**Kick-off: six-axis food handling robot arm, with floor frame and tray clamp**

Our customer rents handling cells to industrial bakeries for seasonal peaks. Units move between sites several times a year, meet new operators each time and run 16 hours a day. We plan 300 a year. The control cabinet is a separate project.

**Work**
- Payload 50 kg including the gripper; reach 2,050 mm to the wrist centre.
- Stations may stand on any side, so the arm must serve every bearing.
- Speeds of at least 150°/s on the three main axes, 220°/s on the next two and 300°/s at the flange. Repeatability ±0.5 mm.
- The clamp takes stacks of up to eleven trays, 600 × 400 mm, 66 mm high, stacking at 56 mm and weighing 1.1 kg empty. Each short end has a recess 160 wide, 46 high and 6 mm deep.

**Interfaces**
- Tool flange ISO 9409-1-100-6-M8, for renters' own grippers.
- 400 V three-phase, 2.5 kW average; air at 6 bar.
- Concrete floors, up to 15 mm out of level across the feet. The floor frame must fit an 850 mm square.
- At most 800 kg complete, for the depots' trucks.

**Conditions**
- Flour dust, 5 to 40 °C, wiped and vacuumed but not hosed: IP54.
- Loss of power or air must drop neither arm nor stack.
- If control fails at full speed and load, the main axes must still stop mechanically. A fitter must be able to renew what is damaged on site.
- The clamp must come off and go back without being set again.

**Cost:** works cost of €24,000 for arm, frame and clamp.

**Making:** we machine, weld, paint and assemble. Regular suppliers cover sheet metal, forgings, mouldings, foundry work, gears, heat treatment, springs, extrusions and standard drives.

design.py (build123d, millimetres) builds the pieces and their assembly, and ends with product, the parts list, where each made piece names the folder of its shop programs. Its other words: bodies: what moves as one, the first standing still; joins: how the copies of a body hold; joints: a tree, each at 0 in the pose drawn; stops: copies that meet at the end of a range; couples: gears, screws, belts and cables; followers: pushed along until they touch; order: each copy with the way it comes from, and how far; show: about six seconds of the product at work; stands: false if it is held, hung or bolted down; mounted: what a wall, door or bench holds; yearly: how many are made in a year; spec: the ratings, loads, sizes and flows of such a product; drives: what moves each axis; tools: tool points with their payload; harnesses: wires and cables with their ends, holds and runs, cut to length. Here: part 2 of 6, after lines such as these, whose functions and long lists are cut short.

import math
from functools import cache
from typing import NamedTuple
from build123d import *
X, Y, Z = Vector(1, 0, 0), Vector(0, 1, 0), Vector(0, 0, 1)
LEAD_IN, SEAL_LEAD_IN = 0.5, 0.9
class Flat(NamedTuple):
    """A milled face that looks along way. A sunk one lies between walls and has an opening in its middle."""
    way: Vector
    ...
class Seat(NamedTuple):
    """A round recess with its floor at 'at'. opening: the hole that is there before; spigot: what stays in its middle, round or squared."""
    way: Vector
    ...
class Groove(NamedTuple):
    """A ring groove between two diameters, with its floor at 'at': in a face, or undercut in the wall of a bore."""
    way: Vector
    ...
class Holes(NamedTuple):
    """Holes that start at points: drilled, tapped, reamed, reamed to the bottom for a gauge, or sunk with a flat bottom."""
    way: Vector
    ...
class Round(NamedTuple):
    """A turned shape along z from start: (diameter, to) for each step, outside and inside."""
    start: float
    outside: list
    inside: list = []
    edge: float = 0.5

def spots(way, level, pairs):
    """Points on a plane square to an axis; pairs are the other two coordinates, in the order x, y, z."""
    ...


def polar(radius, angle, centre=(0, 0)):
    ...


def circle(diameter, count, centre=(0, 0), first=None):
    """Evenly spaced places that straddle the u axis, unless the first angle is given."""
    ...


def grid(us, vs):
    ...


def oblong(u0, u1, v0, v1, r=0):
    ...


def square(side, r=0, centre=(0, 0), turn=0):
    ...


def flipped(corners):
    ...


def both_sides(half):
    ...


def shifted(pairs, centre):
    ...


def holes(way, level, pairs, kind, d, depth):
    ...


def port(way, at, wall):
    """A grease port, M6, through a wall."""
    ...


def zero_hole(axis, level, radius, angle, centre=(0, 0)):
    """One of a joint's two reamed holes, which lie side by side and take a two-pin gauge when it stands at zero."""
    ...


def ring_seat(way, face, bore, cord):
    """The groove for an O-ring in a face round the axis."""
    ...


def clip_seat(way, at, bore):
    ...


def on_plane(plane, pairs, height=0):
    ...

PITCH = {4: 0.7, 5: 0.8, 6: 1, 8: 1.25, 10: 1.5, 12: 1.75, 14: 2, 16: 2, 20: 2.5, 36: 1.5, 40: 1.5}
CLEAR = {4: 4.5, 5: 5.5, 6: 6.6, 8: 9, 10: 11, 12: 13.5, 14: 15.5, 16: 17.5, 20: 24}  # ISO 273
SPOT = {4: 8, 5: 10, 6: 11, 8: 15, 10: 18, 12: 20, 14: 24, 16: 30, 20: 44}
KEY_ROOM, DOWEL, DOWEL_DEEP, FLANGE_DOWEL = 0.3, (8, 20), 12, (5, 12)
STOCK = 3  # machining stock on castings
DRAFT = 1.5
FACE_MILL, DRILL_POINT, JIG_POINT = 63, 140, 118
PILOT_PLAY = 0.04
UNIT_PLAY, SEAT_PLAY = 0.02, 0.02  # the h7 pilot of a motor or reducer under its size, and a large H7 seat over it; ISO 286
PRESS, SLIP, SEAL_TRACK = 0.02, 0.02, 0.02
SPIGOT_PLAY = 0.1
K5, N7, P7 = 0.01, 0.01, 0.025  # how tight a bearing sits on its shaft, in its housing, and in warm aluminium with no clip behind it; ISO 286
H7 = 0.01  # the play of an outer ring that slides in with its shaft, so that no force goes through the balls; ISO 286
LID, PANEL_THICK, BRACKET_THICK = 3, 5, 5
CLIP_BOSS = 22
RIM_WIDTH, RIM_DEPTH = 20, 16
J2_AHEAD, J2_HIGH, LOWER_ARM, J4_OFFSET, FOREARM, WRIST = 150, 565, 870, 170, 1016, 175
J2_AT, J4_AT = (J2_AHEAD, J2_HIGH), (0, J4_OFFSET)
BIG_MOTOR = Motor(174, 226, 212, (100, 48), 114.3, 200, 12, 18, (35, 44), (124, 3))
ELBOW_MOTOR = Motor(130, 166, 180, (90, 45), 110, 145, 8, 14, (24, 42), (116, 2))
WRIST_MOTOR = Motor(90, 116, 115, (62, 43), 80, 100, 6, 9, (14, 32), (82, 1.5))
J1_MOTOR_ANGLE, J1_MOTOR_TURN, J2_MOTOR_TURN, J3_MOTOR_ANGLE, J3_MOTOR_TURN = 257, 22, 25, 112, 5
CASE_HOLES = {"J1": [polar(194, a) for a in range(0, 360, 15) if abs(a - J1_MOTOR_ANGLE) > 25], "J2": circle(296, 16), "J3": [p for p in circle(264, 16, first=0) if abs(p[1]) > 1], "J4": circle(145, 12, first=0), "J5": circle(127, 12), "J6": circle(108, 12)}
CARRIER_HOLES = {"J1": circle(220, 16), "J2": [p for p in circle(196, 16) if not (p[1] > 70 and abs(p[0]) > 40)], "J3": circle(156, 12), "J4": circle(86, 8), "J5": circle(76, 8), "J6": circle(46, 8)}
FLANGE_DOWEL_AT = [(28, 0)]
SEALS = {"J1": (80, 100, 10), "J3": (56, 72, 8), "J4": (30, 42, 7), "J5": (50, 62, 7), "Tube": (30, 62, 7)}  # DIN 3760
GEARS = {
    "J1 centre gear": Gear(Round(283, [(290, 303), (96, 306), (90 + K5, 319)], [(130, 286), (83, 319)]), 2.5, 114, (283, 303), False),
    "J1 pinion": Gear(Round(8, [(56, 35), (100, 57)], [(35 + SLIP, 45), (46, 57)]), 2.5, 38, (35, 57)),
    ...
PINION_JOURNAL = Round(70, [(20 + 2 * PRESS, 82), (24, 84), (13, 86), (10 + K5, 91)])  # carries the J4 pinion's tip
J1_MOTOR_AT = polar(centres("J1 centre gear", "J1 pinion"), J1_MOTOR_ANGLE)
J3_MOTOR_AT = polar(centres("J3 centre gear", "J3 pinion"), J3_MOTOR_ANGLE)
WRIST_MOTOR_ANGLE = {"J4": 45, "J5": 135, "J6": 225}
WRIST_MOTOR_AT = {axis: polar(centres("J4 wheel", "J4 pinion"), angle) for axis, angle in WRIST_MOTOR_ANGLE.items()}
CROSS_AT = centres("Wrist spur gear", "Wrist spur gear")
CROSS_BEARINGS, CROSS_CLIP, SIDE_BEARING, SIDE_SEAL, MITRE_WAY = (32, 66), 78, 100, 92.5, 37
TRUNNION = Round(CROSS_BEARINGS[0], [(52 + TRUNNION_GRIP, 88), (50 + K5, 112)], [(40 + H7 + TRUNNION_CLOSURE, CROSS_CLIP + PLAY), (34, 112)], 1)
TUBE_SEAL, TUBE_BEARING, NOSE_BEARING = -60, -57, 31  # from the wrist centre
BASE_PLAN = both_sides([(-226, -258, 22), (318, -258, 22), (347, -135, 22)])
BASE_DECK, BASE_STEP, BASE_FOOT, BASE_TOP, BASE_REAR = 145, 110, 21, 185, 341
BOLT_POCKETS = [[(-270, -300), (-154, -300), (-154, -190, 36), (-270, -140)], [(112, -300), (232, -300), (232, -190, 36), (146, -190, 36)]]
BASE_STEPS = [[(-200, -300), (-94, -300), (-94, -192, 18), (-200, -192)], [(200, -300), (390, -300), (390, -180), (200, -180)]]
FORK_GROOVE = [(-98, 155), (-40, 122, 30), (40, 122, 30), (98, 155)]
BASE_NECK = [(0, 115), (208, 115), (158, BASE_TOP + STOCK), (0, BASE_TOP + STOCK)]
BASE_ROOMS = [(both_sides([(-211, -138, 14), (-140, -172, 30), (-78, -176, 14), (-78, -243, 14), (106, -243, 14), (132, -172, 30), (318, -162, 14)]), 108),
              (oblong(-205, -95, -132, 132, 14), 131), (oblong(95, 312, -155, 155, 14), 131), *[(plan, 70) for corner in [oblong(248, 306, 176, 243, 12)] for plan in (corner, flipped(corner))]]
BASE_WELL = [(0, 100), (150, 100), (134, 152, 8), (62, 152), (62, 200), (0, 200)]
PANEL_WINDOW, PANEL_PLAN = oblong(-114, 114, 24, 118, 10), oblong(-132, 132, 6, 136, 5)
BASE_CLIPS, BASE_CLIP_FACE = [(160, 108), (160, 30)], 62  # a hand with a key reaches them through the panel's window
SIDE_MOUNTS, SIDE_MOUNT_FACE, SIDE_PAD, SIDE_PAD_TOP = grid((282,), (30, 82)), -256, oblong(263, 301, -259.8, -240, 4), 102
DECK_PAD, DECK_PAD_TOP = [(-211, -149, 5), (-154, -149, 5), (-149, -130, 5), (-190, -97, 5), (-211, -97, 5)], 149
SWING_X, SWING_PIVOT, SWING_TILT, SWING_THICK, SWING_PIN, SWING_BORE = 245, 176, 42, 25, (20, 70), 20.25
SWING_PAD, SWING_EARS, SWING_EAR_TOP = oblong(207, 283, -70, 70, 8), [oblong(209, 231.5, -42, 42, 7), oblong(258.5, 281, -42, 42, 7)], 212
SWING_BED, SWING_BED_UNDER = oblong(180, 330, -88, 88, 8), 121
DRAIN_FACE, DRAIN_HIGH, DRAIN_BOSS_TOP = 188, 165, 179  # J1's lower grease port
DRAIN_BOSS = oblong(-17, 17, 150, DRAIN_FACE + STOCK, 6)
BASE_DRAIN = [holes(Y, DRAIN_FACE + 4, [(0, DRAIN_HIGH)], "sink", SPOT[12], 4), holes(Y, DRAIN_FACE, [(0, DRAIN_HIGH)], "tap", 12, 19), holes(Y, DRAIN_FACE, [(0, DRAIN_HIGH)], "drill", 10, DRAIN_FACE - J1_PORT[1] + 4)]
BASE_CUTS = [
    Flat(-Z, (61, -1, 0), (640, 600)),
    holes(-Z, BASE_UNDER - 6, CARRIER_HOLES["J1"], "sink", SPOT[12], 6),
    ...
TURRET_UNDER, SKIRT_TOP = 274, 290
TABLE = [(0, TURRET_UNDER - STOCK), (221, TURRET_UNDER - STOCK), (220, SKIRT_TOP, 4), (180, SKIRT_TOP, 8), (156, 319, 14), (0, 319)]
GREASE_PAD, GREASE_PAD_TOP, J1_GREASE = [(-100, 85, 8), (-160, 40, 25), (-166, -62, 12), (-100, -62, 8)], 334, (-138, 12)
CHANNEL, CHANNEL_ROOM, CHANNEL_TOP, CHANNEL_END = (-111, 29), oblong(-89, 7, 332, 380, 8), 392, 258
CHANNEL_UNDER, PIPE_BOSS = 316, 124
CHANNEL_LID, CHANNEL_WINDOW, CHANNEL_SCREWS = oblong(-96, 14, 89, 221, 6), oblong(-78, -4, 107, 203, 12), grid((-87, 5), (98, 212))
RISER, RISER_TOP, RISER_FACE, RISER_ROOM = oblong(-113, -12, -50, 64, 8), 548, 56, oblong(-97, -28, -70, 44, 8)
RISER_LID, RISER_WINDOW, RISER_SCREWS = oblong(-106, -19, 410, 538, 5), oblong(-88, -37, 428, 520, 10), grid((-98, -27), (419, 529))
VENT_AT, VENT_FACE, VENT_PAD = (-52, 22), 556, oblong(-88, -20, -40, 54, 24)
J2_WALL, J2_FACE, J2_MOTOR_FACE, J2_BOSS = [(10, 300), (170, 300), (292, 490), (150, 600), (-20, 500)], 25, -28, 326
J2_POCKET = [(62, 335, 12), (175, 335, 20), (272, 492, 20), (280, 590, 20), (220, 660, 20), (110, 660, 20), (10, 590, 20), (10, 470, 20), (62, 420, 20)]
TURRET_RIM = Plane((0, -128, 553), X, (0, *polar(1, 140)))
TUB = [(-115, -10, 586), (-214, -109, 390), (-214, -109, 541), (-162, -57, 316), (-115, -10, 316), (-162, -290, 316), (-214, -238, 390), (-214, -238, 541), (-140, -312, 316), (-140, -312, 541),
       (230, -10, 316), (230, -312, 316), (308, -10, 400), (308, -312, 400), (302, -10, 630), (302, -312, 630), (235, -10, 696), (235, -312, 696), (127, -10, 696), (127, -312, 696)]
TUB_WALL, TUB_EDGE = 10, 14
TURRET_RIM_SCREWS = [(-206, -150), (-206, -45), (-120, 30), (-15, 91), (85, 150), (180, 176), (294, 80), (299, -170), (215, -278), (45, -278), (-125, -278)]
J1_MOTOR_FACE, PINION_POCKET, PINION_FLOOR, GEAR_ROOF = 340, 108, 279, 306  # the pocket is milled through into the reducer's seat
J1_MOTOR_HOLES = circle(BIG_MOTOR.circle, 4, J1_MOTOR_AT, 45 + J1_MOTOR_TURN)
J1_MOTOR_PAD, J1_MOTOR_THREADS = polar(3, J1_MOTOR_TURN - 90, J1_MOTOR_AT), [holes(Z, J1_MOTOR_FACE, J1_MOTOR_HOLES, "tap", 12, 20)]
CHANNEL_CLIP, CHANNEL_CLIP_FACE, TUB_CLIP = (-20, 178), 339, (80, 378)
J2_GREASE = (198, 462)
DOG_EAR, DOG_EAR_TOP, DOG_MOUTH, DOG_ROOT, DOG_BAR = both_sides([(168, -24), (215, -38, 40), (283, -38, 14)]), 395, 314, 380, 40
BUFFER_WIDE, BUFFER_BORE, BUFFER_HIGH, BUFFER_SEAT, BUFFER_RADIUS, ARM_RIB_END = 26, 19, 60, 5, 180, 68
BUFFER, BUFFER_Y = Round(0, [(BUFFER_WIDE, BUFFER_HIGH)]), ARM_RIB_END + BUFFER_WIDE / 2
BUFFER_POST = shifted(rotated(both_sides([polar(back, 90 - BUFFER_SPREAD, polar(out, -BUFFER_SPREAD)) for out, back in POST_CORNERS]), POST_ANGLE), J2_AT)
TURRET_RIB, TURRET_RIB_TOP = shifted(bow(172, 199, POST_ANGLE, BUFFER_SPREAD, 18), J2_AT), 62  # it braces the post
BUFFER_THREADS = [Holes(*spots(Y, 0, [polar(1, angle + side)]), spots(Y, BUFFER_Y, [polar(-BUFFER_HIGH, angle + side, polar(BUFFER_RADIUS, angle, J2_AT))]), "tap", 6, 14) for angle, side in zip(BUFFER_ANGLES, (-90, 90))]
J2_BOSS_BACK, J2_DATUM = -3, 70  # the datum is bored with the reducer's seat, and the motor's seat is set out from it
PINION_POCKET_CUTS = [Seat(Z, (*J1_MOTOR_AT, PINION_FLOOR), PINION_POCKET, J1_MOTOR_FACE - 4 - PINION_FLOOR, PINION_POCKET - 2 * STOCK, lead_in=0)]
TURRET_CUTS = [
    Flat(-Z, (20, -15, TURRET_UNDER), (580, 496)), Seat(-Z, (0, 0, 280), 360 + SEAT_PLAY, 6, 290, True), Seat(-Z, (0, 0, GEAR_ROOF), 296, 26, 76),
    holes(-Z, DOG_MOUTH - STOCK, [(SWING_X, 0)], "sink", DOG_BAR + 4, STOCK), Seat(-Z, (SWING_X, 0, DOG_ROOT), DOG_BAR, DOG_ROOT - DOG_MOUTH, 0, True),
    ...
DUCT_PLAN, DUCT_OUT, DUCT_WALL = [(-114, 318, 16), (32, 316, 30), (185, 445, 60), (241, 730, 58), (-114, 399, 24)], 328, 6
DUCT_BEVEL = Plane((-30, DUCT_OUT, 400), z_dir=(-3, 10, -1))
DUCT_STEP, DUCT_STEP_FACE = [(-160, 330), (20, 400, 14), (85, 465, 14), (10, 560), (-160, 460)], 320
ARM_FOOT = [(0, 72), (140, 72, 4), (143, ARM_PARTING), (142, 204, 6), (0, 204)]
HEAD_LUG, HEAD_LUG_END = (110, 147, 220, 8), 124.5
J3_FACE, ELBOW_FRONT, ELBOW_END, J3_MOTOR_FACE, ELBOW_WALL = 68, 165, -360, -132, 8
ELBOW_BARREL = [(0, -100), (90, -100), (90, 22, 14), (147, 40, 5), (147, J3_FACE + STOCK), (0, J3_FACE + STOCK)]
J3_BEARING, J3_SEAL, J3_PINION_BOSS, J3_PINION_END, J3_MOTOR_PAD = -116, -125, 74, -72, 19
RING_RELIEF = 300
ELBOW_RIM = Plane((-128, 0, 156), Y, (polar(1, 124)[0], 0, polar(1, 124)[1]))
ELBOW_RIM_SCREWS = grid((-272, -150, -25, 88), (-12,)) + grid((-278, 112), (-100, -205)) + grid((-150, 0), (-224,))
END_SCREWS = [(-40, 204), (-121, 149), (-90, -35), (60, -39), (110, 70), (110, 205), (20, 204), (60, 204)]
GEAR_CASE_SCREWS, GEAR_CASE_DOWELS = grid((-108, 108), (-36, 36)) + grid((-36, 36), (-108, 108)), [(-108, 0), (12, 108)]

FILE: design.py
MOTOR_OPENING = square(192, 18)
ELBOW_CLIP, ELBOW_CLIP_FACE = (30, -215), -17
J3_GREASE, J3_GREASE_FACE, RIM_PLUG = (-62, -40), -104, [(-348, -12)]
J3_GREASE_PAD = shifted(oblong(-38, 23, -23, 23, 22), J3_GREASE)
ELBOW_CUTS = [
    Seat(Y, (0, J3_FACE, 0), RING_RELIEF - 2, STOCK + 1, 220), Seat(Y, (0, 60, 0), 236 + SEAT_PLAY, 8, 200, True), holes(Y, J3_FACE, CASE_HOLES["J3"], "tap", 10, 19),
    Seat(Y, (0, J3_BEARING + 10, 0), 100, 4, 50), Seat(Y, (0, J3_BEARING, 0), 85 - N7, 10, 50, True), Seat(Y, (0, J3_BEARING - 1, 0), 76, 1, 50), Seat(Y, (0, J3_SEAL, 0), 72, 8, 50, True), Seat(Y, (0, J3_SEAL - 11, 0), 60, 11, 50),
    Flat(-Y, (-5, ELBOW_END, 115), (320, 420)), holes(-Y, ELBOW_END, END_SCREWS, "tap", 6, 14),
    Flat(-Y, (J3_MOTOR_AT[0], J3_MOTOR_FACE, J3_MOTOR_AT[1]), (136, 136), turn=J3_MOTOR_TURN, sunk=True), Seat(-Y, (J3_MOTOR_AT[0], J3_MOTOR_FACE + 4, J3_MOTOR_AT[1]), ELBOW_MOTOR.pilot + SEAT_PLAY / 2, 4, 62, True, lead_in=0),
    holes(-Y, J3_MOTOR_FACE, circle(ELBOW_MOTOR.circle, 4, J3_MOTOR_AT, 45 + J3_MOTOR_TURN), "tap", 8, 13),
    Flat(X, (ELBOW_FRONT, 0, J4_OFFSET), (330, 300)), holes(X, ELBOW_FRONT, shifted(GEAR_CASE_SCREWS, J4_AT), "tap", 10, 20), holes(X, ELBOW_FRONT, shifted(GEAR_CASE_DOWELS, J4_AT), "ream", 8, DOWEL_DEEP),
    holes(Z, ELBOW_CLIP_FACE + 4, [ELBOW_CLIP], "sink", 30, 4), holes(Z, ELBOW_CLIP_FACE, [ELBOW_CLIP], "tap", 6, 12),
    holes(-X, J3_GREASE_FACE - 4, [J3_GREASE], "sink", 26, 4), holes(-X, J3_GREASE_FACE, [J3_GREASE], "tap", 6, 10), holes(-X, J3_GREASE_FACE, [J3_GREASE], "drill", 5, 38),
    Flat(ELBOW_RIM.z_dir, ELBOW_RIM.from_local_coords((-120, -120, 0)), (560, 320)), Holes(ELBOW_RIM.z_dir, on_plane(ELBOW_RIM, ELBOW_RIM_SCREWS + RIM_PLUG), "tap", 6, 13),
]
GEAR_CASE_PLATE, GEAR_CASE_SEAT, J4_FACE = both_sides([(-120, -68, 20), (-70, -119, 20), (70, -119, 20), (120, -60, 20)]), 178, 270
GEAR_CASE_BODY = [(0, 170), (97, 170), (95, 226, 20), (82, 256, 20), (81, J4_FACE + STOCK), (0, J4_FACE + STOCK)]
GEAR_CASE_WELL, BEARING_PLATE = [(0, 191), (48, 191, 3), (50, 280), (0, 280)], Round(220, [(107 - SLIP, 231)], [(43, 222), (47 - N7, 231)])  # the plate slides in, so that its bore keeps its size
PINION_POCKETS, PINION_BOSSES, GEAR_CASE_GREASE = {"J4": 40, "J5": 40, "J6": 50}, {"J4": (32, 28, 256), "J6": (45, 42, 214)}, (32, -32)  # a boss's radius at its root and its end, and where it ends
J6_POCKET_MOUTH = 74
TIP_BEARING = ELBOW_FRONT + PINION_JOURNAL.outside[-2][1]
PLATE_SCREW_AT = (225.5, 0)
GEAR_CASE_PORTS, PLATE_SCREW_THREAD = port(*spots(X, 0, [polar(1, 285)]), *spots(X, 258, [polar(83, 285)]), 29), [holes(-Z, -96, [PLATE_SCREW_AT], "tap", 8, 46)]
BEARING_PLATE_CUTS = [Seat(Z, (*WRIST_MOTOR_AT["J4"], BEARING_PLATE.start - 0.5), PINION_POCKETS["J4"], 12)]
GEAR_CASE_CUTS = [
    Flat(-X, (ELBOW_FRONT, 0, 0), (300, 300)), holes(-X, ELBOW_FRONT, GEAR_CASE_SCREWS, "drill", CLEAR[10], 17), holes(-X, ELBOW_FRONT, GEAR_CASE_DOWELS, "ream", 8, 8.5),
    *[cut for axis, at in WRIST_MOTOR_AT.items() for cut in (
        holes(-X, ELBOW_FRONT, [at], "sink", PINION_POCKETS[axis], GEARS[axis + " pinion"].face[1] + 3), Seat(-X, (ELBOW_FRONT + 4, *at), WRIST_MOTOR.pilot, 4, 0, True),
        holes(-X, ELBOW_FRONT, circle(WRIST_MOTOR.circle, 4, at, WRIST_MOTOR_ANGLE[axis] - 90)[:3], "tap", 6, 13))],
    Seat(-X, (GEARS["J6 wheel"].face[0], *WRIST_MOTOR_AT["J6"]), J6_POCKET_MOUTH, GEARS["J6 wheel"].face[0] - ELBOW_FRONT - 4, PINION_POCKETS["J6"]),
    holes(-X, ELBOW_FRONT, [GEAR_CASE_GREASE], "tap", 6, 10), holes(-X, ELBOW_FRONT, [GEAR_CASE_GREASE], "drill", 5, 28),
    Seat(-X, (TIP_BEARING + 5.5, *WRIST_MOTOR_AT["J4"]), 19 + H7, 6.5, 0, True), holes(-X, TIP_BEARING + 5.5, [WRIST_MOTOR_AT["J4"]], "sink", 16, 1),
    Seat(X, (J4_FACE, 0, 0), 170, STOCK + 1, 96), Seat(X, (J4_FACE - 7, 0, 0), 124 + SEAT_PLAY / 2, 7, 96, True), Seat(X, (232, 0, 0), 108.5, J4_FACE - 239, 96),
    Seat(X, (BEARING_PLATE.start, 0, 0), 107, 12, 96, True), Seat(X, (188, 0, 0), 104, 32),
    Seat(X, (176, 0, 0), 47 - N7, 12, 0, True), Seat(X, (173, 0, 0), 38, 3), holes(X, J4_FACE, CASE_HOLES["J4"], "tap", 6, 14), holes(X, GEAR_CASE_SEAT + 3, GEAR_CASE_SCREWS[2:], "sink", SPOT[10], 3),
]

# ---------------------------------------------------------------- Forearm
COLLAR = Round(327, [(160, 385)], [(108, 330), (42, 337), (36, 344), (112, 385)], 1)
FOREARM_ROOT, FOREARM_END, ROOT_SEAT, END_SEAT, SPIGOT = 385, 871, 399, 858, 4
FOREARM_SKIN = [(0, 377), (80, 379), (80, 401), (62, 403, 2), (61, 430, 100), (58, 520, 200), (56, 790, 100), (52, 830, 40), (52, 854), (70, 856), (70, 877), (0, 879)]
FOREARM_FLARE, SCALLOPS = [(0, 812), (50, 812), (69.5, 857), (0, 857)], 107  # across its four flats
FOREARM_ROOM = [(0, 370), (46, 370), (46, 405, 20), (53, 435, 20), (51, 520, 200), (49, 790, 100), (37, 850, 30), (37, 886), (0, 886)]
ROOT_SCREWS, END_FLANGE_SCREWS = circle(142, 8), [p for first in (31, 45, 59) for p in circle(126, 4, first=first)]
ROOT_DOWEL, END_DOWEL = [(71, 0)], [(61, 0)]  # they carry J4's zero from the collar to the wrist
COLLAR_SEAT, ROOT_RING, END_RING = COLLAR.inside[2][1], (118, 2), (98, 2)
COLLAR_CUTS = [holes(Z, COLLAR_SEAT, CARRIER_HOLES["J4"], "drill", CLEAR[8], 15), holes(Z, FOREARM_ROOT, ROOT_SCREWS, "tap", 8, 19), ring_seat(Z, FOREARM_ROOT, *ROOT_RING),
               holes(Z, FOREARM_ROOT, ROOT_DOWEL, "ream", DOWEL[0], DOWEL[1] / 2)]
FOREARM_PAD, FOREARM_PAD_TOP, FOREARM_MOUNTS = oblong(735, 795, -18, 18, 10), 68, [(750, 0), (780, 0)]
FOREARM_CUTS = [
    Seat(-X, (FOREARM_ROOT - SPIGOT, 0, 0), 170, STOCK + 1, 90), Seat(-X, (FOREARM_ROOT, 0, 0), 170, SPIGOT, fit=True, spigot=112 - SPIGOT_PLAY), holes(-X, FOREARM_ROOT, ROOT_SCREWS, "drill", CLEAR[8], 19),
    Seat(X, (FOREARM_END + SPIGOT, 0, 0), 148, STOCK + 1, 72), Seat(X, (FOREARM_END, 0, 0), 148, SPIGOT, fit=True, spigot=90 - SPIGOT_PLAY), holes(X, FOREARM_END, END_FLANGE_SCREWS, "drill", CLEAR[6], 18),
    holes(-X, FOREARM_ROOT, ROOT_DOWEL, "ream", DOWEL[0], ROOT_SEAT - FOREARM_ROOT + 3), holes(X, FOREARM_END, END_DOWEL, "ream", DOWEL[0], DOWEL[1] / 2 + 1),
    Flat(Z, (765, 0, FOREARM_PAD_TOP), (200, 64)), holes(Z, FOREARM_PAD_TOP, FOREARM_MOUNTS, "tap", 6, 10),
]
FOREARM_BACK_FACES = [Seat(X, (ROOT_SEAT, 0, 0), 170, 8, spigot=127), Seat(-X, (END_SEAT, 0, 0), 148, 8, spigot=SCALLOPS + 3, squared=True)]

# ---------------------------------------------------------------- Wrist
KNUCKLE_REAR, J5_FACE, KNUCKLE_SIDE = FOREARM_END - FOREARM, -46, 88
KNUCKLE_BARREL = [(0, J5_FACE - STOCK), (63, J5_FACE - 1.5), (63, -31, 8), (47, -4, 16), (46, 9, 5), (39, 13, 4), (39, 30, 20), (37, 55, 20), (37, KNUCKLE_SIDE + 2), (0, KNUCKLE_SIDE + STOCK)]
KNUCKLE_NOSE = [(0, 0), (34, 0), (30, 48, 20), (0, 49)]
KNUCKLE_FLANGE = [(0, KNUCKLE_REAR - 4), (70, KNUCKLE_REAR - 2), (70, -126, 5), (44, -106), (0, -106)]
NECK_ROWS = [(-130, -58, 58, 56, 50), (-108, -46, 57, 48, 40), (-75, -44, 58, 41, 30), (-45, -42, 62, 36, 24), (0, -40, 50, 35, 24)]  # along, from and to across, half height, corner
KNUCKLE_ROOM = [(0, -160), (38, -160), (38, -115), (29, -70), (28.5, -17), (14, -17), (14, 21, 4), (0, 21)]
KNUCKLE_CROSS_ROOM = [(0, -60), (25, -60), (25, -20), (13.5, -20), (13.5, 105), (0, 105)]
KNUCKLE_CUTS = [
    Seat(-X, (KNUCKLE_REAR, 0, 0), 140, STOCK + 1, 74), Seat(-X, (KNUCKLE_REAR + SPIGOT + 1, 0, 0), 90, SPIGOT + 1, 74, True), Seat(-X, (-69, 0, 0), 64, 29, 54),
    Seat(-X, (-40, 0, 0), 62 + H7, 29, 52, True, lead_in=SEAL_LEAD_IN), holes(-X, -17, [(0, 0)], "sink", MITRE_WAY, 17 + NOSE_BEARING),
    Seat(-X, (NOSE_BEARING + 8, 0, 0), 28 + H7, 8, 0, True), holes(-X, NOSE_BEARING + 8, [(0, 0)], "sink", 23, 1.5), holes(-X, KNUCKLE_REAR, END_FLANGE_SCREWS, "tap", 6, 14),
    Seat(-Y, (0, J5_FACE, 0), 132, STOCK + 1, 48), Seat(-Y, (0, -14, 0), 56, 32, 27, True), holes(-Y, J5_FACE, CARRIER_HOLES["J5"], "tap", 8, 14),
    Seat(Y, (0, KNUCKLE_SIDE, 0), 80, STOCK + 1, 27), holes(Y, KNUCKLE_SIDE, [(0, 0)], "sink", MITRE_WAY, KNUCKLE_SIDE - 4), Seat(Y, (0, CROSS_BEARINGS[0], 0), round(TRUNNION.outside[0][0]), KNUCKLE_SIDE - CROSS_BEARINGS[0], MITRE_WAY, True),
    ring_seat(-X, KNUCKLE_REAR, *END_RING), clip_seat(-X, (TUBE_BEARING, 0, 0), 62), holes(-X, KNUCKLE_REAR, END_DOWEL, "ream", DOWEL[0], DOWEL[1] / 2),
]
KNUCKLE_PORTS = port(Z, (0, 22, 39), 23) + port(-Z, (0, 22, -39), 23)
CHEEK_IN, CHEEK_OUT, SIDE_IN, SIDE_FACE, J6_FACE, WRIST_COVER_OUT = -49, -63, 95, 112, 118, 137
FAR_CHEEK = both_sides([(-71, -102, 70), (115, -33, 4)])
SIDE_HALF = 54
SIDE_PLAN = both_sides([(-56, -14, 4), (-33, -SIDE_HALF, 4), (CROSS_AT + 27, -SIDE_HALF, 4), (CROSS_AT + 56, -10, 4)])
WEB_SIDE = [(95, -44, 4), (116, -47, 3)]
BRIDGE, BRIDGE_WEB, HEAD_FLANGE_BACK = 50, [(94, 0), *WEB_SIDE, (117, 0), *flipped(WEB_SIDE)], 106
HEAD_FLANGE = both_sides([(-62, -30, 6), (-31, -61, 12), (32, -61, 40), (SIDE_IN + 6, -31, 3)])
WRIST_COVER_SCREWS = grid((-28, CROSS_AT / 2 - 3, CROSS_AT + 22), (-47, 47)) + [(-49, 0), (CROSS_AT + 49, 0)]
SPUR_ROOM, SPUR_ROOM_TO = oblong(-42, CROSS_AT + 42, -42, 42, 41), 132
SEAL_BOSS, SEAL_BOSS_END, WALL_DRAFT, HEAD_CORE = square(80, 39), 89.5, 1.1, 106
BRIDGE_SKIN = [(0, -26), (8, -25, 4), (BRIDGE / 2, 0, 20), (BRIDGE / 2, SIDE_IN + 1, 5), (32, SIDE_IN + 1), (32, SIDE_IN + 5), (0, SIDE_IN + 5)]
SHELF, SHELF_HALF = [(CROSS_AT - 8, 2, 20), (CROSS_AT + 8, -30, 12), (CROSS_AT + 2, CHEEK_IN - 9, 5), (100, CHEEK_IN - 9, 5), (100, SIDE_IN + 6, 5), (CROSS_AT - 8, SIDE_IN + 6, 5)], 26
WRIST_HEAD_CUTS = [
    Flat(X, (J6_FACE, 0, 0), (170, 260)), Seat(X, (112, 0, 0), 90, 6, 0, True), holes(X, 112, [(0, 0)], "sink", MITRE_WAY, 32), holes(X, J6_FACE, CASE_HOLES["J6"], "tap", 5, 14),
    Flat(-Y, (20, CHEEK_OUT, 0), (260, 190)), Seat(-Y, (0, CHEEK_IN + 1, 0), 112 + SEAT_PLAY / 2, 15, 104, True), holes(-Y, CHEEK_OUT, CASE_HOLES["J5"], "tap", 6, 16),
    Flat(Y, (CROSS_AT / 2, SIDE_FACE, 0), (330, 160)), Seat(Y, (0, SIDE_BEARING, 0), 72 - P7, SIDE_FACE - SIDE_BEARING, 0, True),
    Seat(Y, (0, SIDE_SEAL, 0), SEALS["J5"][1], SIDE_BEARING - SIDE_SEAL, 0, True, lead_in=SEAL_LEAD_IN), Seat(Y, (0, SIDE_SEAL - 4, 0), 55, 4),
    holes(Y, SIDE_FACE, [(CROSS_AT, 0)], "sink", MITRE_WAY, SIDE_FACE - 4), Seat(Y, (CROSS_AT, CROSS_BEARINGS[0], 0), 40 + H7, SIDE_FACE - CROSS_BEARINGS[0], MITRE_WAY, True), holes(Y, SIDE_FACE, WRIST_COVER_SCREWS, "tap", 5, 12),
    clip_seat(Y, (CROSS_AT, CROSS_CLIP, 0), 40),
]
WRIST_HEAD_PORTS = [cut for way in spots(Y, 0, [polar(1, 222)]) for y in (24, 86) for cut in port(way, Vector(CROSS_AT, y) + way * (BRIDGE / 2), 8)]
WRIST_COVER_CUTS = [Flat(-Y, (CROSS_AT / 2, SIDE_FACE, 0), (250, 160)), holes(Y, WRIST_COVER_OUT, WRIST_COVER_SCREWS, "sink", SPOT[5], 5), holes(Y, WRIST_COVER_OUT - 5, WRIST_COVER_SCREWS, "drill", CLEAR[5], 21)]
TOOL_FLANGE = Round(153, [(125, WRIST)], [(78, 155), (20, WRIST - 6), (63, WRIST)], 1)  # ISO 9409-1-100-6-M8
TOOL_HOLES, TOOL_DOWEL = circle(100, 6, first=0), [(0, 50)]  # ISO 9409-1-100-6-M8
TOOL_FLANGE_CUTS = [holes(Z, WRIST, TOOL_HOLES, "tap", 8, 14), holes(Z, WRIST, TOOL_DOWEL, "ream", 8, 11),
                    holes(Z, WRIST - 6, CARRIER_HOLES["J6"], "sink", SPOT[8], 8), holes(Z, WRIST - 14, CARRIER_HOLES["J6"], "drill", CLEAR[8], 7), holes(Z, WRIST - 6, FLANGE_DOWEL_AT, "ream", FLANGE_DOWEL[0], 15)]
ZERO_HOLES = {  # a pair for each axis
    "Base": [zero_hole(Z, 122, 222, 180)], "Turret": [zero_hole(Z, 326, DOG_EAR[2][0], 0), zero_hole(Y, 10, J2_BOSS / 2, 0, J2_AT)],
    "Lower arm": [zero_hole(Y, 85, ARM_FOOT[1][0] + 1, 0), zero_hole(Y, 150, HEAD_LUG[1] + 2, HEAD_LUG[2], (0, LOWER_ARM))], "Elbow housing": [zero_hole(Y, 56, ELBOW_BARREL[3][0], HEAD_LUG[2])],
    "Gear case": [zero_hole(X, 263, 81, 195)], "Forearm collar": [zero_hole(Z, 335, 80, 195)],
    "Wrist housing": [zero_hole(Y, 72, 37, 270)], "Wrist head": [zero_hole(Y, 104, SIDE_HALF, 270, (10, 0)), zero_hole(X, 112, 61, 270)], "Tool flange": [zero_hole(Z, 164, 62.5, 270)],
}

# ---------------------------------------------------------------- Tray clamp, from the tool flange's face
# With this clamp the cell's tool limits hold J5 within 100 degrees each way: there it clears the forearm by 50 mm at any J6, more than the conduit needs.
BACK_PLATE, BACK_THICK, BACK_SINK = oblong(-252, 232, -62, 62, 6), 20, 9
BACK_POCKET, BACK_POCKET_DEEP, BACK_POCKETS = 50, 12, (-88, 0, 100, 156)
CENTRING_RING = Round(-6, [(63 - PILOT_PLAY, 4.8)], [(50, 4.8)])  # ISO 9409-1-100-6-M8
CYLINDER, CYLINDER_FROM, CYLINDER_TO, CYLINDER_BORE, CYLINDER_AXIS = oblong(BACK_THICK, 82, -40, 40, 6), BACK_PLATE[0][0], BACK_PLATE[1][0], 40, (54, 0)
END_CAP, END_CAP_LONG, FAR_CAP_LONG = oblong(21, 81, -39, 39, 6), 8, 26
# The near end cap carries a slim housing with a rib on each side
CAP_HOUSING_AT, CAP_HOUSING_LONG, CAP_WINDOW = (37, 0), 66, oblong(-5, 5, -14, 14, 2)
CAP_HOUSING, CAP_RIBS = both_sides([(-19, -30, 3), (-9, -44, 3), (9, -44, 3), (19, -30, 3)]), oblong(-27, 27, -9, 9, 4)
CARRIAGE, CARRIAGE_FACE, OPENING, OVERTRAVEL = (-50, 120), 97, 50, 10  # the jaw meets the trays short of the stroke's end, so that the air presses on them
CYLINDER_SCREWS, CARRIAGE_SCREWS, AIR_PORTS = grid((-217, -120, 200), (-28, 28)), grid((-25, 95), (-16, 16)), [(55, -125), (55, -102)]
CLAMP_DOWELS = grid((-170, 184), (-28,))
RAIL_LEDGE, RAIL, RAIL_SPAN = oblong(10, 64, 26, 50), oblong(34.5, 49.5, 26, 36), (-64, 174)  # a ball rail above and one below take the jaw's moments as couples
RAIL_BLOCK, RAIL_BLOCK_LONG, CARRIAGE_WING = oblong(26, 58, 30, 42), 59, oblong(26, 88, 42, 51)
PORT_THREAD, PORT_BOSS = (9.73, 0.907), 2  # G1/8
THROTTLE = Round(-6, [(PORT_THREAD[0], 0), (14, 10), (11, 16)], [(4, 16)])
# The sensor lies flush under the carriage and reads the magnet in the piston's near end over the whole stroke
SWITCH_SLOT, SWITCH_SPAN, SWITCH_HEAD, SWITCH_HIGH, SWITCH_SCREW, SWITCH_SOCKET = oblong(70, 76, 34, 40), (-90, CARRIAGE[0] + OPENING + 25), oblong(66, 80, -90, -62, 2), 8, (73, -71), (73, -83)
SWITCH_WAY = 80  # it is laid into its slot so far beside its place
SHIELD_THICK, SHIELD_TOP, SHIELD_BACK = 6, 58, 36
SPACER, SPACER_SCREWS, SPACER_MOUNTS = oblong(CYLINDER_FROM + 1, -183, -40, 40), grid((-236, -198), (-16, 16)), grid((-240, -194), (-29, 29))
BEAM_BACK, BEAM_WIDE, BEAM_TOP, BEAM_LOW, BEAM_THICK, BEAM_END = CARRIAGE_FACE + SHIELD_THICK, 80, 42, -44, 3, 412
BEAMS = {"moving": (-55, BEAM_END, CARRIAGE_SCREWS), "fixed": (-BEAM_END, -120, SPACER_SCREWS)}
LATTICE, LATTICE_BAR, DRIVER_HOLE = 52, 5, 16
DOUBLER, DOUBLER_THICK, BULKHEADS = oblong(-18, 18, -33, 36, 2), 10, [("jaw", 113), ("flange", -257)]
STRIP_LONG, STRIP_AT, STRIP_STARTS = 190, -36, [("jaw", -50), ("jaw", 145), ("flange", -330)]
JAW_X, JAW_TUBE, JAW_TUBE_Y, RUNG, RUNG_AT = 390, (50, 2), 375, (25, 2), (338, 202)
JAW_TUBE_SPAN, RUNG_SPAN = (BEAM_BACK - 5, JAW_X + 118), (JAW_X - 117, JAW_X + 117)
RIB, RIB_THICK, OUTER_RIB, INNER_RIB, WELD_GAP = both_sides([(315, -288, 3), (346, -288, 3), (410, -30, 30)]), 5, 110, 35, 0.3
RIB_WINDOWS = [(62, 357, 32), (112, 351, 27), (160, 345, 21)]  # height, middle and half width of each diamond
PAD, PAD_THICK, PAD_AT, PAD_SCREWS = oblong(-59, 59, -40, 40, 3), 15, 244, grid((-20, 20), (-12, 12))
TONGUE, TONGUE_HIGH = 5, 8  # the pad's lower edge reaches under the tray's grip
PAD_TAB = oblong(8, INNER_RIB - RIB_THICK / 2, -24, 24)
BLOCK_THICK, BLOCK_HALF, BLOCK_AT, BLOCK_OUT, BLOCK_SCREWS = 25, 45, 56, 410, (-35, 35)
INSERTS = {"Pad insert": (5, 8, 12), "Block insert": (6, 10, 14)}  # thread inside and outside, length
BLOCKS_X, CAP_PIN, CAP_PINS = (JAW_X - BLOCK_AT, JAW_X + BLOCK_AT), (4, 16), (-7, 7)  # acetal creeps, so block and cap shut on each other, and pins hold them on the tube
SENSOR_POST = [(-14, 18, 2), (0, 18, 2), (0, 63), (16, 63, 2), (16, 246, 4), (100, 246, 2), (100, 262, 2), (-8, 262, 2), (-8, 76, 4), (-14, 66, 4)]
SENSOR_POST_Y, SENSOR_POST_THICK, SENSOR_POST_SCREWS, SENSOR_SCREWS = 86, 20, (30, 50), (74, 92)
SENSOR, SENSOR_HIGH = oblong(68, 110, -11, 11, 2), 14
HOSE_HOLDER_AT, HOSE_RISE, HOSE_SWIVEL, HOSE_DIP = (10, -98), 38, 56, 32  # the holder is locked so that it leads the conduit off past the wrist
CONDUIT, HOLDER_RING, HOLDER_FOOT, HOLDER_SCREWS = 35, 56, 8, [(0, -34), (0, 34)]
TRAY, TRAY_HIGH, TRAY_PITCH, TRAYS, TRAY_WALL = oblong(-200, 200, -300, 300, 14), 66, 56, 11, 3
TRAY_HALF, STACK_FOOT, TRAY_GRIP, TRAY_GRIP_DEEP = TRAY[2][1], -322, oblong(-80, 80, 0, 46), 6
BACK_PLATE_CUTS = [
    holes(X, BACK_THICK, TOOL_HOLES, "sink", SPOT[8], 9), holes(X, BACK_THICK - 9, TOOL_HOLES, "drill", CLEAR[8], 12), holes(X, BACK_THICK, CYLINDER_SCREWS, "drill", CLEAR[8], BACK_THICK + 1),
    holes(-X, 0, CYLINDER_SCREWS, "sink", SPOT[8], BACK_SINK),
    holes(X, BACK_THICK, CLAMP_DOWELS, "ream", DOWEL[0], DOWEL[1] / 2), *[Seat(X, (BACK_THICK - BACK_POCKET_DEEP, y, 0), BACK_POCKET, BACK_POCKET_DEEP, 0) for y in BACK_POCKETS],
    Seat(-X, (5, 0, 0), 63, 5, 0, True), holes(-X, 0, TOOL_DOWEL, "ream", 8, 12), holes(-X, 0, grid((SENSOR_POST_Y,), SENSOR_POST_SCREWS), "tap", 6, 14),
    holes(Z, BACK_PLATE[2][1], shifted(HOLDER_SCREWS, HOSE_HOLDER_AT), "tap", 6, 14),
]
CAP_SCREWS, CAP_SINK, CAP_FLANGE_SCREWS = shifted(grid((0,), (-27, 27)), CAP_HOUSING_AT), 9, grid((66,), (-28, 28))
FAR_CAP_SCREWS, CAP_RIB_SCREWS = shifted(grid((0,), (-28, 28)), CYLINDER_AXIS), shifted(grid((-21, 21), (0,)), CAP_HOUSING_AT)
CAP_RIB_CUTS = [holes(Y, CYLINDER_TO + CAP_HOUSING_LONG, CAP_RIB_SCREWS, "tap", 4, 12)]
CYLINDER_CUTS = [holes(-X, BACK_THICK, CYLINDER_SCREWS, "tap", 8, 18), holes(Y, CYLINDER_TO, CAP_SCREWS, "tap", 8, 18), holes(Y, CYLINDER_TO, CAP_FLANGE_SCREWS, "tap", 6, 15),
                 holes(-Y, CYLINDER_FROM, FAR_CAP_SCREWS, "tap", 8, 18), holes(Z, SWITCH_SLOT[0][1], [SWITCH_SCREW], "tap", 4, 13),
                 holes(X, CYLINDER[1][0], SPACER_MOUNTS, "tap", 8, 16), holes(-X, BACK_THICK, CLAMP_DOWELS, "ream", DOWEL[0] + SLIP, DOWEL[1] / 2 + 1)]
SPACER_CUTS = [holes(X, BEAM_BACK, SPACER_SCREWS, "tap", 8, 24), holes(X, BEAM_BACK, SPACER_MOUNTS, "sink", SPOT[8], 9), holes(X, BEAM_BACK - 9, SPACER_MOUNTS, "drill", CLEAR[8], 13)]
PAD_CUTS = [Flat(-Z, (0, PAD[2][1] - TONGUE_HIGH - 55, 0), (260, 110), TONGUE), holes(Z, PAD_THICK, PAD_SCREWS, "tap", INSERTS["Pad insert"][1], PAD_THICK + 3)]
BLOCK_CUTS = [holes(X, JAW_TUBE_Y, grid(BLOCK_SCREWS, (BLOCK_THICK / 2,)), "tap", INSERTS["Block insert"][1], 18)]
BLOCK_CAP_CUTS = [holes(X, BLOCK_OUT, grid(BLOCK_SCREWS, (BLOCK_THICK / 2,)), "drill", CLEAR[6], 35), holes(X, BLOCK_OUT, grid(CAP_PINS, (BLOCK_THICK / 2,)), "drill", CAP_PIN[0], 13)]
JAW_TUBE_CUTS = [holes(X, JAW_TUBE[0] / 2, grid(CAP_PINS, BLOCKS_X), "drill", CAP_PIN[0], 6)]
SENSOR_POST_CUTS = [holes(-X, SENSOR_POST[0][0], grid(SENSOR_POST_SCREWS, (SENSOR_POST_THICK / 2,)), "drill", CLEAR[6], 15), holes(Y, SENSOR_POST[6][1], grid(SENSOR_SCREWS, (SENSOR_POST_THICK / 2,)), "tap", 4, 9)]

# ---------------------------------------------------------------- Valve and hose on the elbow, harness clips
VALVE_BRACKET, VALVE_SCREWS = [(7, 192, 5), (75, 192, 5), (75, 340, 5), (48, 398, 3), (13, 396, 3), (7, 340, 5)], [(14, 315), (30, 329)]
VALVE, VALVE_THICK, VALVE_FITTING = oblong(-30, 36, 309, 335, 2), 18, (11, 12)
VALVE_PORTS = {"P": (22, VALVE[0][1] - 4, -90), "A": (2, VALVE[2][1] + 6, 45), "B": (22, VALVE[2][1] + 6, 45)}  # the knee of each fitting, and the angle at which its hose leaves
VALVE_COIL, COIL_LEAD = oblong(-58, VALVE[0][0], 309, 328, 2), (-58, 322, 5)
LID_AIR, LID_SOCKET = (78, 20), (40, -12)
HOSE_BRACKET, HOSE_GLAND_AT = [(-126, -48, 8), (-98, -48, 8), (-98, 60, 8), (-190, 200, 30), (-244, 200, 30), (-244, 145, 30)], (-210, 166)
# A bracket on the wrist head parts the conduit into a length that follows J4 and J5 and a loop that follows J6
WRIST_BRACKET_TURN, WRIST_SPACER, WRIST_HOSE_RISE, WRIST_HOSE_DIP, WRIST_HOLDER_AT = -61, (6.4, 10, 15), 30, 10, (167, -67)
FLAP_ROOT, FLAP_ANGLE, FLAP_RADIUS, FLAP_LONG, FLAP_CORNER, FLAP_HOLDER_AT, FLAP_SPAN = 97, 65, 8, 81, 10, 70, (WRIST_HOLDER_AT[1] - 43, WRIST_HOLDER_AT[1] + 43)
WRIST_BRACKET = [(FLAP_ROOT, FLAP_SPAN[1]), (FLAP_ROOT, FLAP_SPAN[0]), (WRIST_HOLDER_AT[0] + 11, FLAP_SPAN[0], FLAP_CORNER), (WRIST_HOLDER_AT[0] + 11, -16, 15), (125, 24, 30), (12, 77, 8), (1, 57, 8), (73, FLAP_SPAN[1] + 7, 6),
                 (FLAP_ROOT + 8, FLAP_SPAN[1] + 7, 3), (FLAP_ROOT + 8, FLAP_SPAN[1], 3)]
J5_CASE_SCREWS, WRIST_BRACKET_SCREWS = CASE_HOLES["J5"][1:-2], CASE_HOLES["J5"][-2:] + CASE_HOLES["J5"][:1]
GLAND_THREAD = 40
HOSE_GLAND = Round(-12, [(GLAND_THREAD, BRACKET_THICK), (50, 30)], [(CONDUIT, 30)], 1)
CLIPS, CLIP_WIDE, CLIP_BAND, CLIP_REACH = {"Arm clip": 24, "Turret clip": 18}, 16, 2.5, 11  # DIN 3016, by bundle

# ---------------------------------------------------------------- Sketches and features
def frame(way, at=(0, 0, 0), turn=0):
    """A place whose z points along way."""
    return Plane(Vector(at), Y if abs(way.X) > 1e-9 else X, way).location * Rot(0, 0, turn)


def outline(points, corners):
    """The face through points; a third number in a corner is its radius."""
    stops = []
    for k, (here, corner) in enumerate(zip(points, corners)):
        back, on = (points[k - 1] - here).normalized(), (points[(k + 1) % len(points)] - here).normalized()
        radius, half = corner[2] if len(corner) > 2 else 0, math.radians(back.get_angle(on)) / 2
        reach = radius / math.tan(half)
        stops.append((here + back * reach, here + (back + on).normalized() * (radius / math.sin(half) - radius), here + on * reach) if radius else (here,))
    edges = []
    for stop, following in zip(stops, stops[1:] + stops[:1]):
        edges += [Edge.make_three_point_arc(*stop)] if len(stop) > 1 else []
        edges.append(Edge.make_line(stop[-1], following[0]))
    return Face(Wire(edges))


def sketch(way, level, corners):
    return outline(on_plane(way, corners, level) if isinstance(way, Plane) else spots(way, level, corners), corners)


def turns(corners):
    """For each corner: its place, the ways in and out, the inward side, and whether it is convex."""
    points = spots(Z, 0, corners)
    side = math.copysign(1, sum(a.cross(b).Z for a, b in zip(points, points[1:] + points[:1])))
    for k, here in enumerate(points):
        into, out = (here - points[k - 1]).normalized(), (points[(k + 1) % len(points)] - here).normalized()
        yield here, into, out, side, into.cross(out).Z * side > 0


def inset(corners, by):
    moved = []
    for (here, into, out, side, convex), (_, _, *radius) in zip(turns(corners), corners):
        at = here + Z.cross(into + out) * (side * by / (1 + into.dot(out)))
        moved.append((at.X, at.Y, max(radius[0] - (by if convex else -by), 2) if radius and radius[0] else 0))
    return moved


def section_of(shape):
    """The half section (radius, z) of a turned shape, with its outer corners chamfered."""
    def run(steps):
        starts = [shape.start] + [to for _, to in steps]
        return [(d / 2, z) for (d, to), start in zip(steps, starts) for z in (start, to)]

    end = shape.outside[-1][1]
    inside = shape.inside if shape.inside and shape.inside[-1][1] == end else shape.inside + [(0, end)]
    sharp, section = run(shape.outside) + run(inside)[::-1], []
    for k, (here, into, out, _, convex) in enumerate(turns(sharp)):
        edge = min(shape.edge, 0.4 * math.dist(sharp[k], sharp[k - 1]), 0.4 * math.dist(sharp[k], sharp[(k + 1) % len(sharp)]))
        section += [(p.X, p.Y) for p in ((here - into * edge, here + out * edge) if convex and here.X and edge else (here,))]
    return section

def block(way, corners, start, end, draft=0, edge=0, mode=Mode.ADD):
    """Extrudes an outline; edge rounds its far end."""
    along = (way.z_dir if isinstance(way, Plane) else way) * math.copysign(1, end - start)
    face = sketch(way, start, corners)
    face = face if face.normal_at().dot(along) > 0 else sketch(way, start, corners[::-1])
    solid = (loft([face, sketch(way, end, inset(corners, abs(end - start) * math.tan(math.radians(draft))))], ruled=True, mode=Mode.PRIVATE) if draft < 0
             else extrude(face, abs(end - start), along, taper=draft, mode=Mode.PRIVATE)).solid()
    add(solid.fillet(edge, solid.faces().sort_by(Axis((0, 0, 0), along))[-1].edges()) if edge else solid, mode=mode)


def spun(way, section, centre=(0, 0), mode=Mode.ADD):
    """Revolves a half section about an axis along way."""
    face = outline(spots(Y, 0, section), section)
    add(frame(way, spots(way, 0, [centre])[0], 7) * revolve(face, Axis.Z, mode=Mode.PRIVATE), mode=mode)


def boss(way, centres, d, start, end, draft=0, mode=Mode.ADD):
    """Round bosses with the diameter d at their end."""
    root = d / 2 + abs(end - start) * math.tan(math.radians(draft))
    shape = Solid.make_cone(root, d / 2, abs(end - start)) if draft else Solid.make_cylinder(root, abs(end - start))
    add([frame(way * math.copysign(1, end - start), at) * shape for at in spots(way, start, centres)], mode=mode)


def faceted(points, wall=0, edge=0):
    """The convex body over points, less a wall all round, with its edges rounded."""
    with BuildPart() as hull:
        ConvexPolyhedron(points, align=None)
    with BuildPart() as body:
        Box(4000, 4000, 4000)
        for face in hull.faces():
            split(bisect_by=Plane(face).offset(-wall - edge), keep=Keep.BOTTOM)
        if edge:
            offset(amount=edge, kind=Kind.ARC)
    return body.part


def tap_drill(d):
    return round(d - PITCH[d] + 0.01, 1)


def drilled(cut):
    """Diameter and full depth of the drill that opens a hole."""
    return {"tap": lambda: (tap_drill(cut.d), cut.depth + 2 * PITCH[cut.d]), "ream": lambda: (cut.d - 0.2, cut.depth + 1), "gauge": lambda: (cut.d - 0.2, cut.depth)}.get(cut.kind, lambda: (cut.d, cut.depth))()


def cutters(cut):
    """The room that a cut takes."""
    if isinstance(cut, Flat):
        u, v = cut.size[0] / 2, cut.size[1] / 2
        return [frame(cut.way, cut.at, cut.turn) * Solid.extrude(sketch(Z, 0, oblong(-u, u, -v, v, FACE_MILL / 2)), Z * cut.over)]
    if isinstance(cut, Groove):
        return [frame(cut.way, cut.at, 11) * Solid.revolve(sketch(Y, 0, oblong(cut.inner / 2, cut.outer / 2, 0, cut.depth)), 360, Axis.Z)]
    r = cut.d / 2
    if isinstance(cut, Seat) and cut.squared:
        return [frame(cut.way, cut.at, turn) * Solid.extrude(sketch(Z, 0, oblong(cut.spigot / 2, r, -cut.spigot / 2 + 1, cut.spigot / 2 - 1)), Z * cut.depth) for turn in range(45, 360, 90)]
    if isinstance(cut, Seat):
        lead, inner = cut.lead_in * cut.fit, cut.spigot / 2
        section = ([(inner, 0), (r, 0), (r, cut.depth), (inner - lead, cut.depth), (inner, cut.depth - lead)] if inner
                   else [(0, 0), (r, 0), (r, cut.depth - lead), (r + lead, cut.depth), (0, cut.depth)])
        points = [cut.at]
    else:
        d, depth = drilled(cut)
        tip = 0 if cut.kind == "sink" else d / 2 / math.tan(math.radians((JIG_POINT if cut.kind == "gauge" else DRILL_POINT) / 2))
        section, points = [(0, 0), (r, 0), (r, -cut.depth), (d / 2, -cut.depth), (d / 2, -depth), (0, -depth - tip)], cut.points
    shape = Solid.revolve(sketch(Y, 0, list(dict.fromkeys(section))), 360, Axis.Z)
    return [frame(cut.way, at, 11) * shape for at in points]


def machine(cuts):
    for cut in cuts:
        add(cutters(cut), mode=Mode.SUBTRACT)


def casting(skin, room, cuts):
    with BuildPart() as piece:
        add(skin)
        add(room, mode=Mode.SUBTRACT)
        machine(cuts)
    return piece.part


def plate(corners, thickness, bores=(), windows=()):
    """A flat cut piece on z = 0. bores: (diameter, places)."""
    with BuildPart() as piece:
        block(Z, corners, 0, thickness)
        for d, places in bores:
            boss(Z, places, d, 0, thickness, mode=Mode.SUBTRACT)
        if windows:
            extrude([sketch(Z, 0, window) for window in windows], thickness, Z, mode=Mode.SUBTRACT)
    return piece.part


def turned(shape, cuts=()):
    with BuildPart() as piece:
        spun(Z, section_of(shape))
        machine(cuts)
    return piece.part


# ---------------------------------------------------------------- Castings: the skin with its stock, the cored room, the cuts
@cache
def base_skin():
    with BuildPart() as skin:
        block(Z, BASE_PLAN, -STOCK, BASE_DECK, 2, 8)
        for pockets, floor in ((BOLT_POCKETS, BASE_FOOT + STOCK), (BASE_STEPS, BASE_STEP + 2)):
            for pocket in pockets:
                for plan in (pocket, flipped(pocket)):
                    block(Z, inset(plan, -4), BASE_DECK + 2, floor, 3, 6, Mode.SUBTRACT)
        block(Y, FORK_GROOVE, -300, 300, mode=Mode.SUBTRACT)
        spun(Z, BASE_NECK)
        block(Z, SIDE_PAD, -STOCK, SIDE_PAD_TOP, 1.1, 2)
        block(Z, DRAIN_BOSS, BASE_NECK[0][1], DRAIN_BOSS_TOP, DRAFT, 3)
        for plan in (DECK_PAD, flipped(DECK_PAD), SWING_PAD):
            block(Z, plan, BASE_DECK - 2, DECK_PAD_TOP, 5, 2)
        for plan in SWING_EARS:
            block(Z, plan, DECK_PAD_TOP - 3, SWING_EAR_TOP, DRAFT, 4)
    return skin.part


@cache
def base_room():
    with BuildPart() as room:
        for plan, top in BASE_ROOMS:
            block(Z, plan, -2 * STOCK, top, 2, 6)
        spun(Z, BASE_WELL)
        block(X, PANEL_WINDOW, BASE_REAR - 45, BASE_REAR + 20)
        block(Z, SWING_BED, BASE_DECK, SWING_BED_UNDER, 3, mode=Mode.SUBTRACT)
        boss(Z, BASE_CLIPS, CLIP_BOSS, BASE_DECK, BASE_CLIP_FACE - STOCK, 4, Mode.SUBTRACT)
    return room.part


def make_base():
    return casting(base_skin(), base_room(), BASE_CUTS + BASE_DRAIN + ZERO_HOLES["Base"])


@cache
def turret_rim():
    """The outline in which the tub meets its cover."""
    face = TURRET_RIM.to_local_coords((faceted(TUB) & Face.make_rect(2000, 2000, TURRET_RIM)).face())
    middle = face.center()
    corners = sorted(((v.X, v.Y, 30) for v in face.vertices()), key=lambda c: math.atan2(c[1] - middle.Y, c[0] - middle.X))
    return [corner for corner, (_, into, out, _, _) in zip(corners, turns(corners)) if into.get_angle(out) > 5]


@cache
def turret_skin():
    with BuildPart() as skin:
        add(faceted(TUB, 0, TUB_EDGE))
        split(bisect_by=TURRET_RIM.offset(STOCK), keep=Keep.BOTTOM)
        spun(Z, TABLE)
        block(Z, DOG_EAR, DOG_MOUTH - 2, DOG_EAR_TOP, edge=6)
        boss(Z, [J1_MOTOR_AT], 132, TURRET_UNDER - STOCK, 324, DRAFT)
        boss(Z, J1_MOTOR_HOLES, 28, 324, 306, 5)
        block(Z, GREASE_PAD, SKIRT_TOP - 4, GREASE_PAD_TOP + 2, 3, 5)
        boss(Z, [(0, 0)], PIPE_BOSS, SKIRT_TOP, CHANNEL_TOP - 2, DRAFT)
        block(Y, [(CHANNEL[0] - 2, CHANNEL_UNDER, 5), (CHANNEL[1] + 2, CHANNEL_UNDER, 5), (CHANNEL[1], CHANNEL_TOP + STOCK, 5), (CHANNEL[0], CHANNEL_TOP + STOCK, 5)], -30, CHANNEL_END + STOCK)
        block(Z, RISER, SKIRT_TOP, RISER_TOP, 1, 3)
        block(Z, VENT_PAD, RISER_TOP - 4, VENT_FACE + 2, 5, 2)
        block(Y, J2_WALL, J2_MOTOR_FACE + 2, J2_FACE + 2)
        boss(Y, [J2_AT], J2_BOSS, -14, J2_FACE + STOCK)
        split(bisect_by=TURRET_RIM.offset(STOCK), keep=Keep.BOTTOM)
        boss(Y, [J2_AT], J2_BOSS, J2_BOSS_BACK, J2_FACE + STOCK)
        block(Y, BUFFER_POST, J2_FACE, BUFFER_Y + BUFFER_WIDE / 2)
        block(Y, TURRET_RIB, J2_FACE, TURRET_RIB_TOP)
    return skin.part


@cache
def turret_room():
    with BuildPart() as room:
        add(faceted(TUB, TUB_WALL, TUB_EDGE - TUB_WALL))
        split(bisect_by=TURRET_RIM.offset(-RIM_DEPTH), keep=Keep.BOTTOM)
        block(TURRET_RIM, inset(turret_rim(), RIM_WIDTH), -RIM_DEPTH - 2, 12)
        block(Y, [(45, 300), (330, 300), (330, 760), (-18, 760), (-18, 470, 30), (45, 420, 30)], J2_MOTOR_FACE + 3, 40, mode=Mode.SUBTRACT)
        block(Y, J2_POCKET, J2_MOTOR_FACE, -6, DRAFT, 5)
        boss(Z, [(SWING_X, 0)], 2 * DOG_EAR[3][1] - 2, DOG_MOUTH, DOG_EAR_TOP - 1, DRAFT, Mode.SUBTRACT)
        boss(Y, [J2_AT], 254, J2_FACE + 10, 19, DRAFT)
        block(Y, square(BIG_MOTOR.flange + 4, 32, J2_AT, J2_MOTOR_TURN), 0, J2_MOTOR_FACE - STOCK, mode=Mode.SUBTRACT)
        boss(Y, [TUB_CLIP, J2_GREASE], CLIP_BOSS, 0, J2_MOTOR_FACE - STOCK, 4, Mode.SUBTRACT)
        block(Plane(frame(Z, J1_MOTOR_PAD, J1_MOTOR_TURN)), oblong(-89, 89, -86, 86, 32), 320, J1_MOTOR_FACE + STOCK, mode=Mode.SUBTRACT)
        boss(Z, J1_MOTOR_HOLES, 26, 320, J1_MOTOR_FACE - 2, 3, Mode.SUBTRACT)
        boss(Z, [J1_MOTOR_AT], PINION_POCKET - 2 * STOCK, J1_MOTOR_FACE + 10, PINION_FLOOR + STOCK, 1)
        boss(Y, [J2_AT], 66, J2_MOTOR_FACE - 10, J2_FACE + 10)
        block(Z, RISER_ROOM, 340, RISER_TOP - 12, edge=5)
        block(Y, RISER_WINDOW, 30, RISER_FACE + 14)
        block(Y, CHANNEL_ROOM, 0, CHANNEL_END + 12)
        block(Z, CHANNEL_WINDOW, 370, CHANNEL_TOP + 10)
        boss(Z, [(0, 0)], PIPE_BOSS - 8, 320, 337, 10, Mode.SUBTRACT)
        boss(Z, [CHANNEL_CLIP], CLIP_BOSS, 325, CHANNEL_CLIP_FACE + STOCK, 4, Mode.SUBTRACT)
        spun(Z, [(0, 260), (146, 260), (144, GEAR_ROOF - STOCK), (39, GEAR_ROOF - STOCK), (39, 337), (48, 337), (48, 378, 10), (0, 378)])
    return room.part


TURRET_RIM_CUTS = [Flat(TURRET_RIM.z_dir, TURRET_RIM.from_local_coords((45, -49, 0)), (640, 482)), Holes(TURRET_RIM.z_dir, on_plane(TURRET_RIM, TURRET_RIM_SCREWS), "tap", 6, 11)]


def make_turret():
    return casting(turret_skin(), turret_room(), TURRET_CUTS + PINION_POCKET_CUTS + TURRET_RIM_CUTS + J1_MOTOR_THREADS + BUFFER_THREADS + ZERO_HOLES["Turret"])


def duct_body(wall):
    with BuildPart() as body:
        block(Y, inset(DUCT_PLAN, wall), CHANNEL_END + (wall or -STOCK), DUCT_OUT - wall, DRAFT, 12 - wall)
        block(Y, inset(DUCT_STEP, -wall), DUCT_OUT + 2, DUCT_STEP_FACE - wall, 20, mode=Mode.SUBTRACT)
        split(bisect_by=DUCT_BEVEL.offset(-wall), keep=Keep.BOTTOM)
    return body.part


@cache
def duct_skin():
    return duct_body(0)
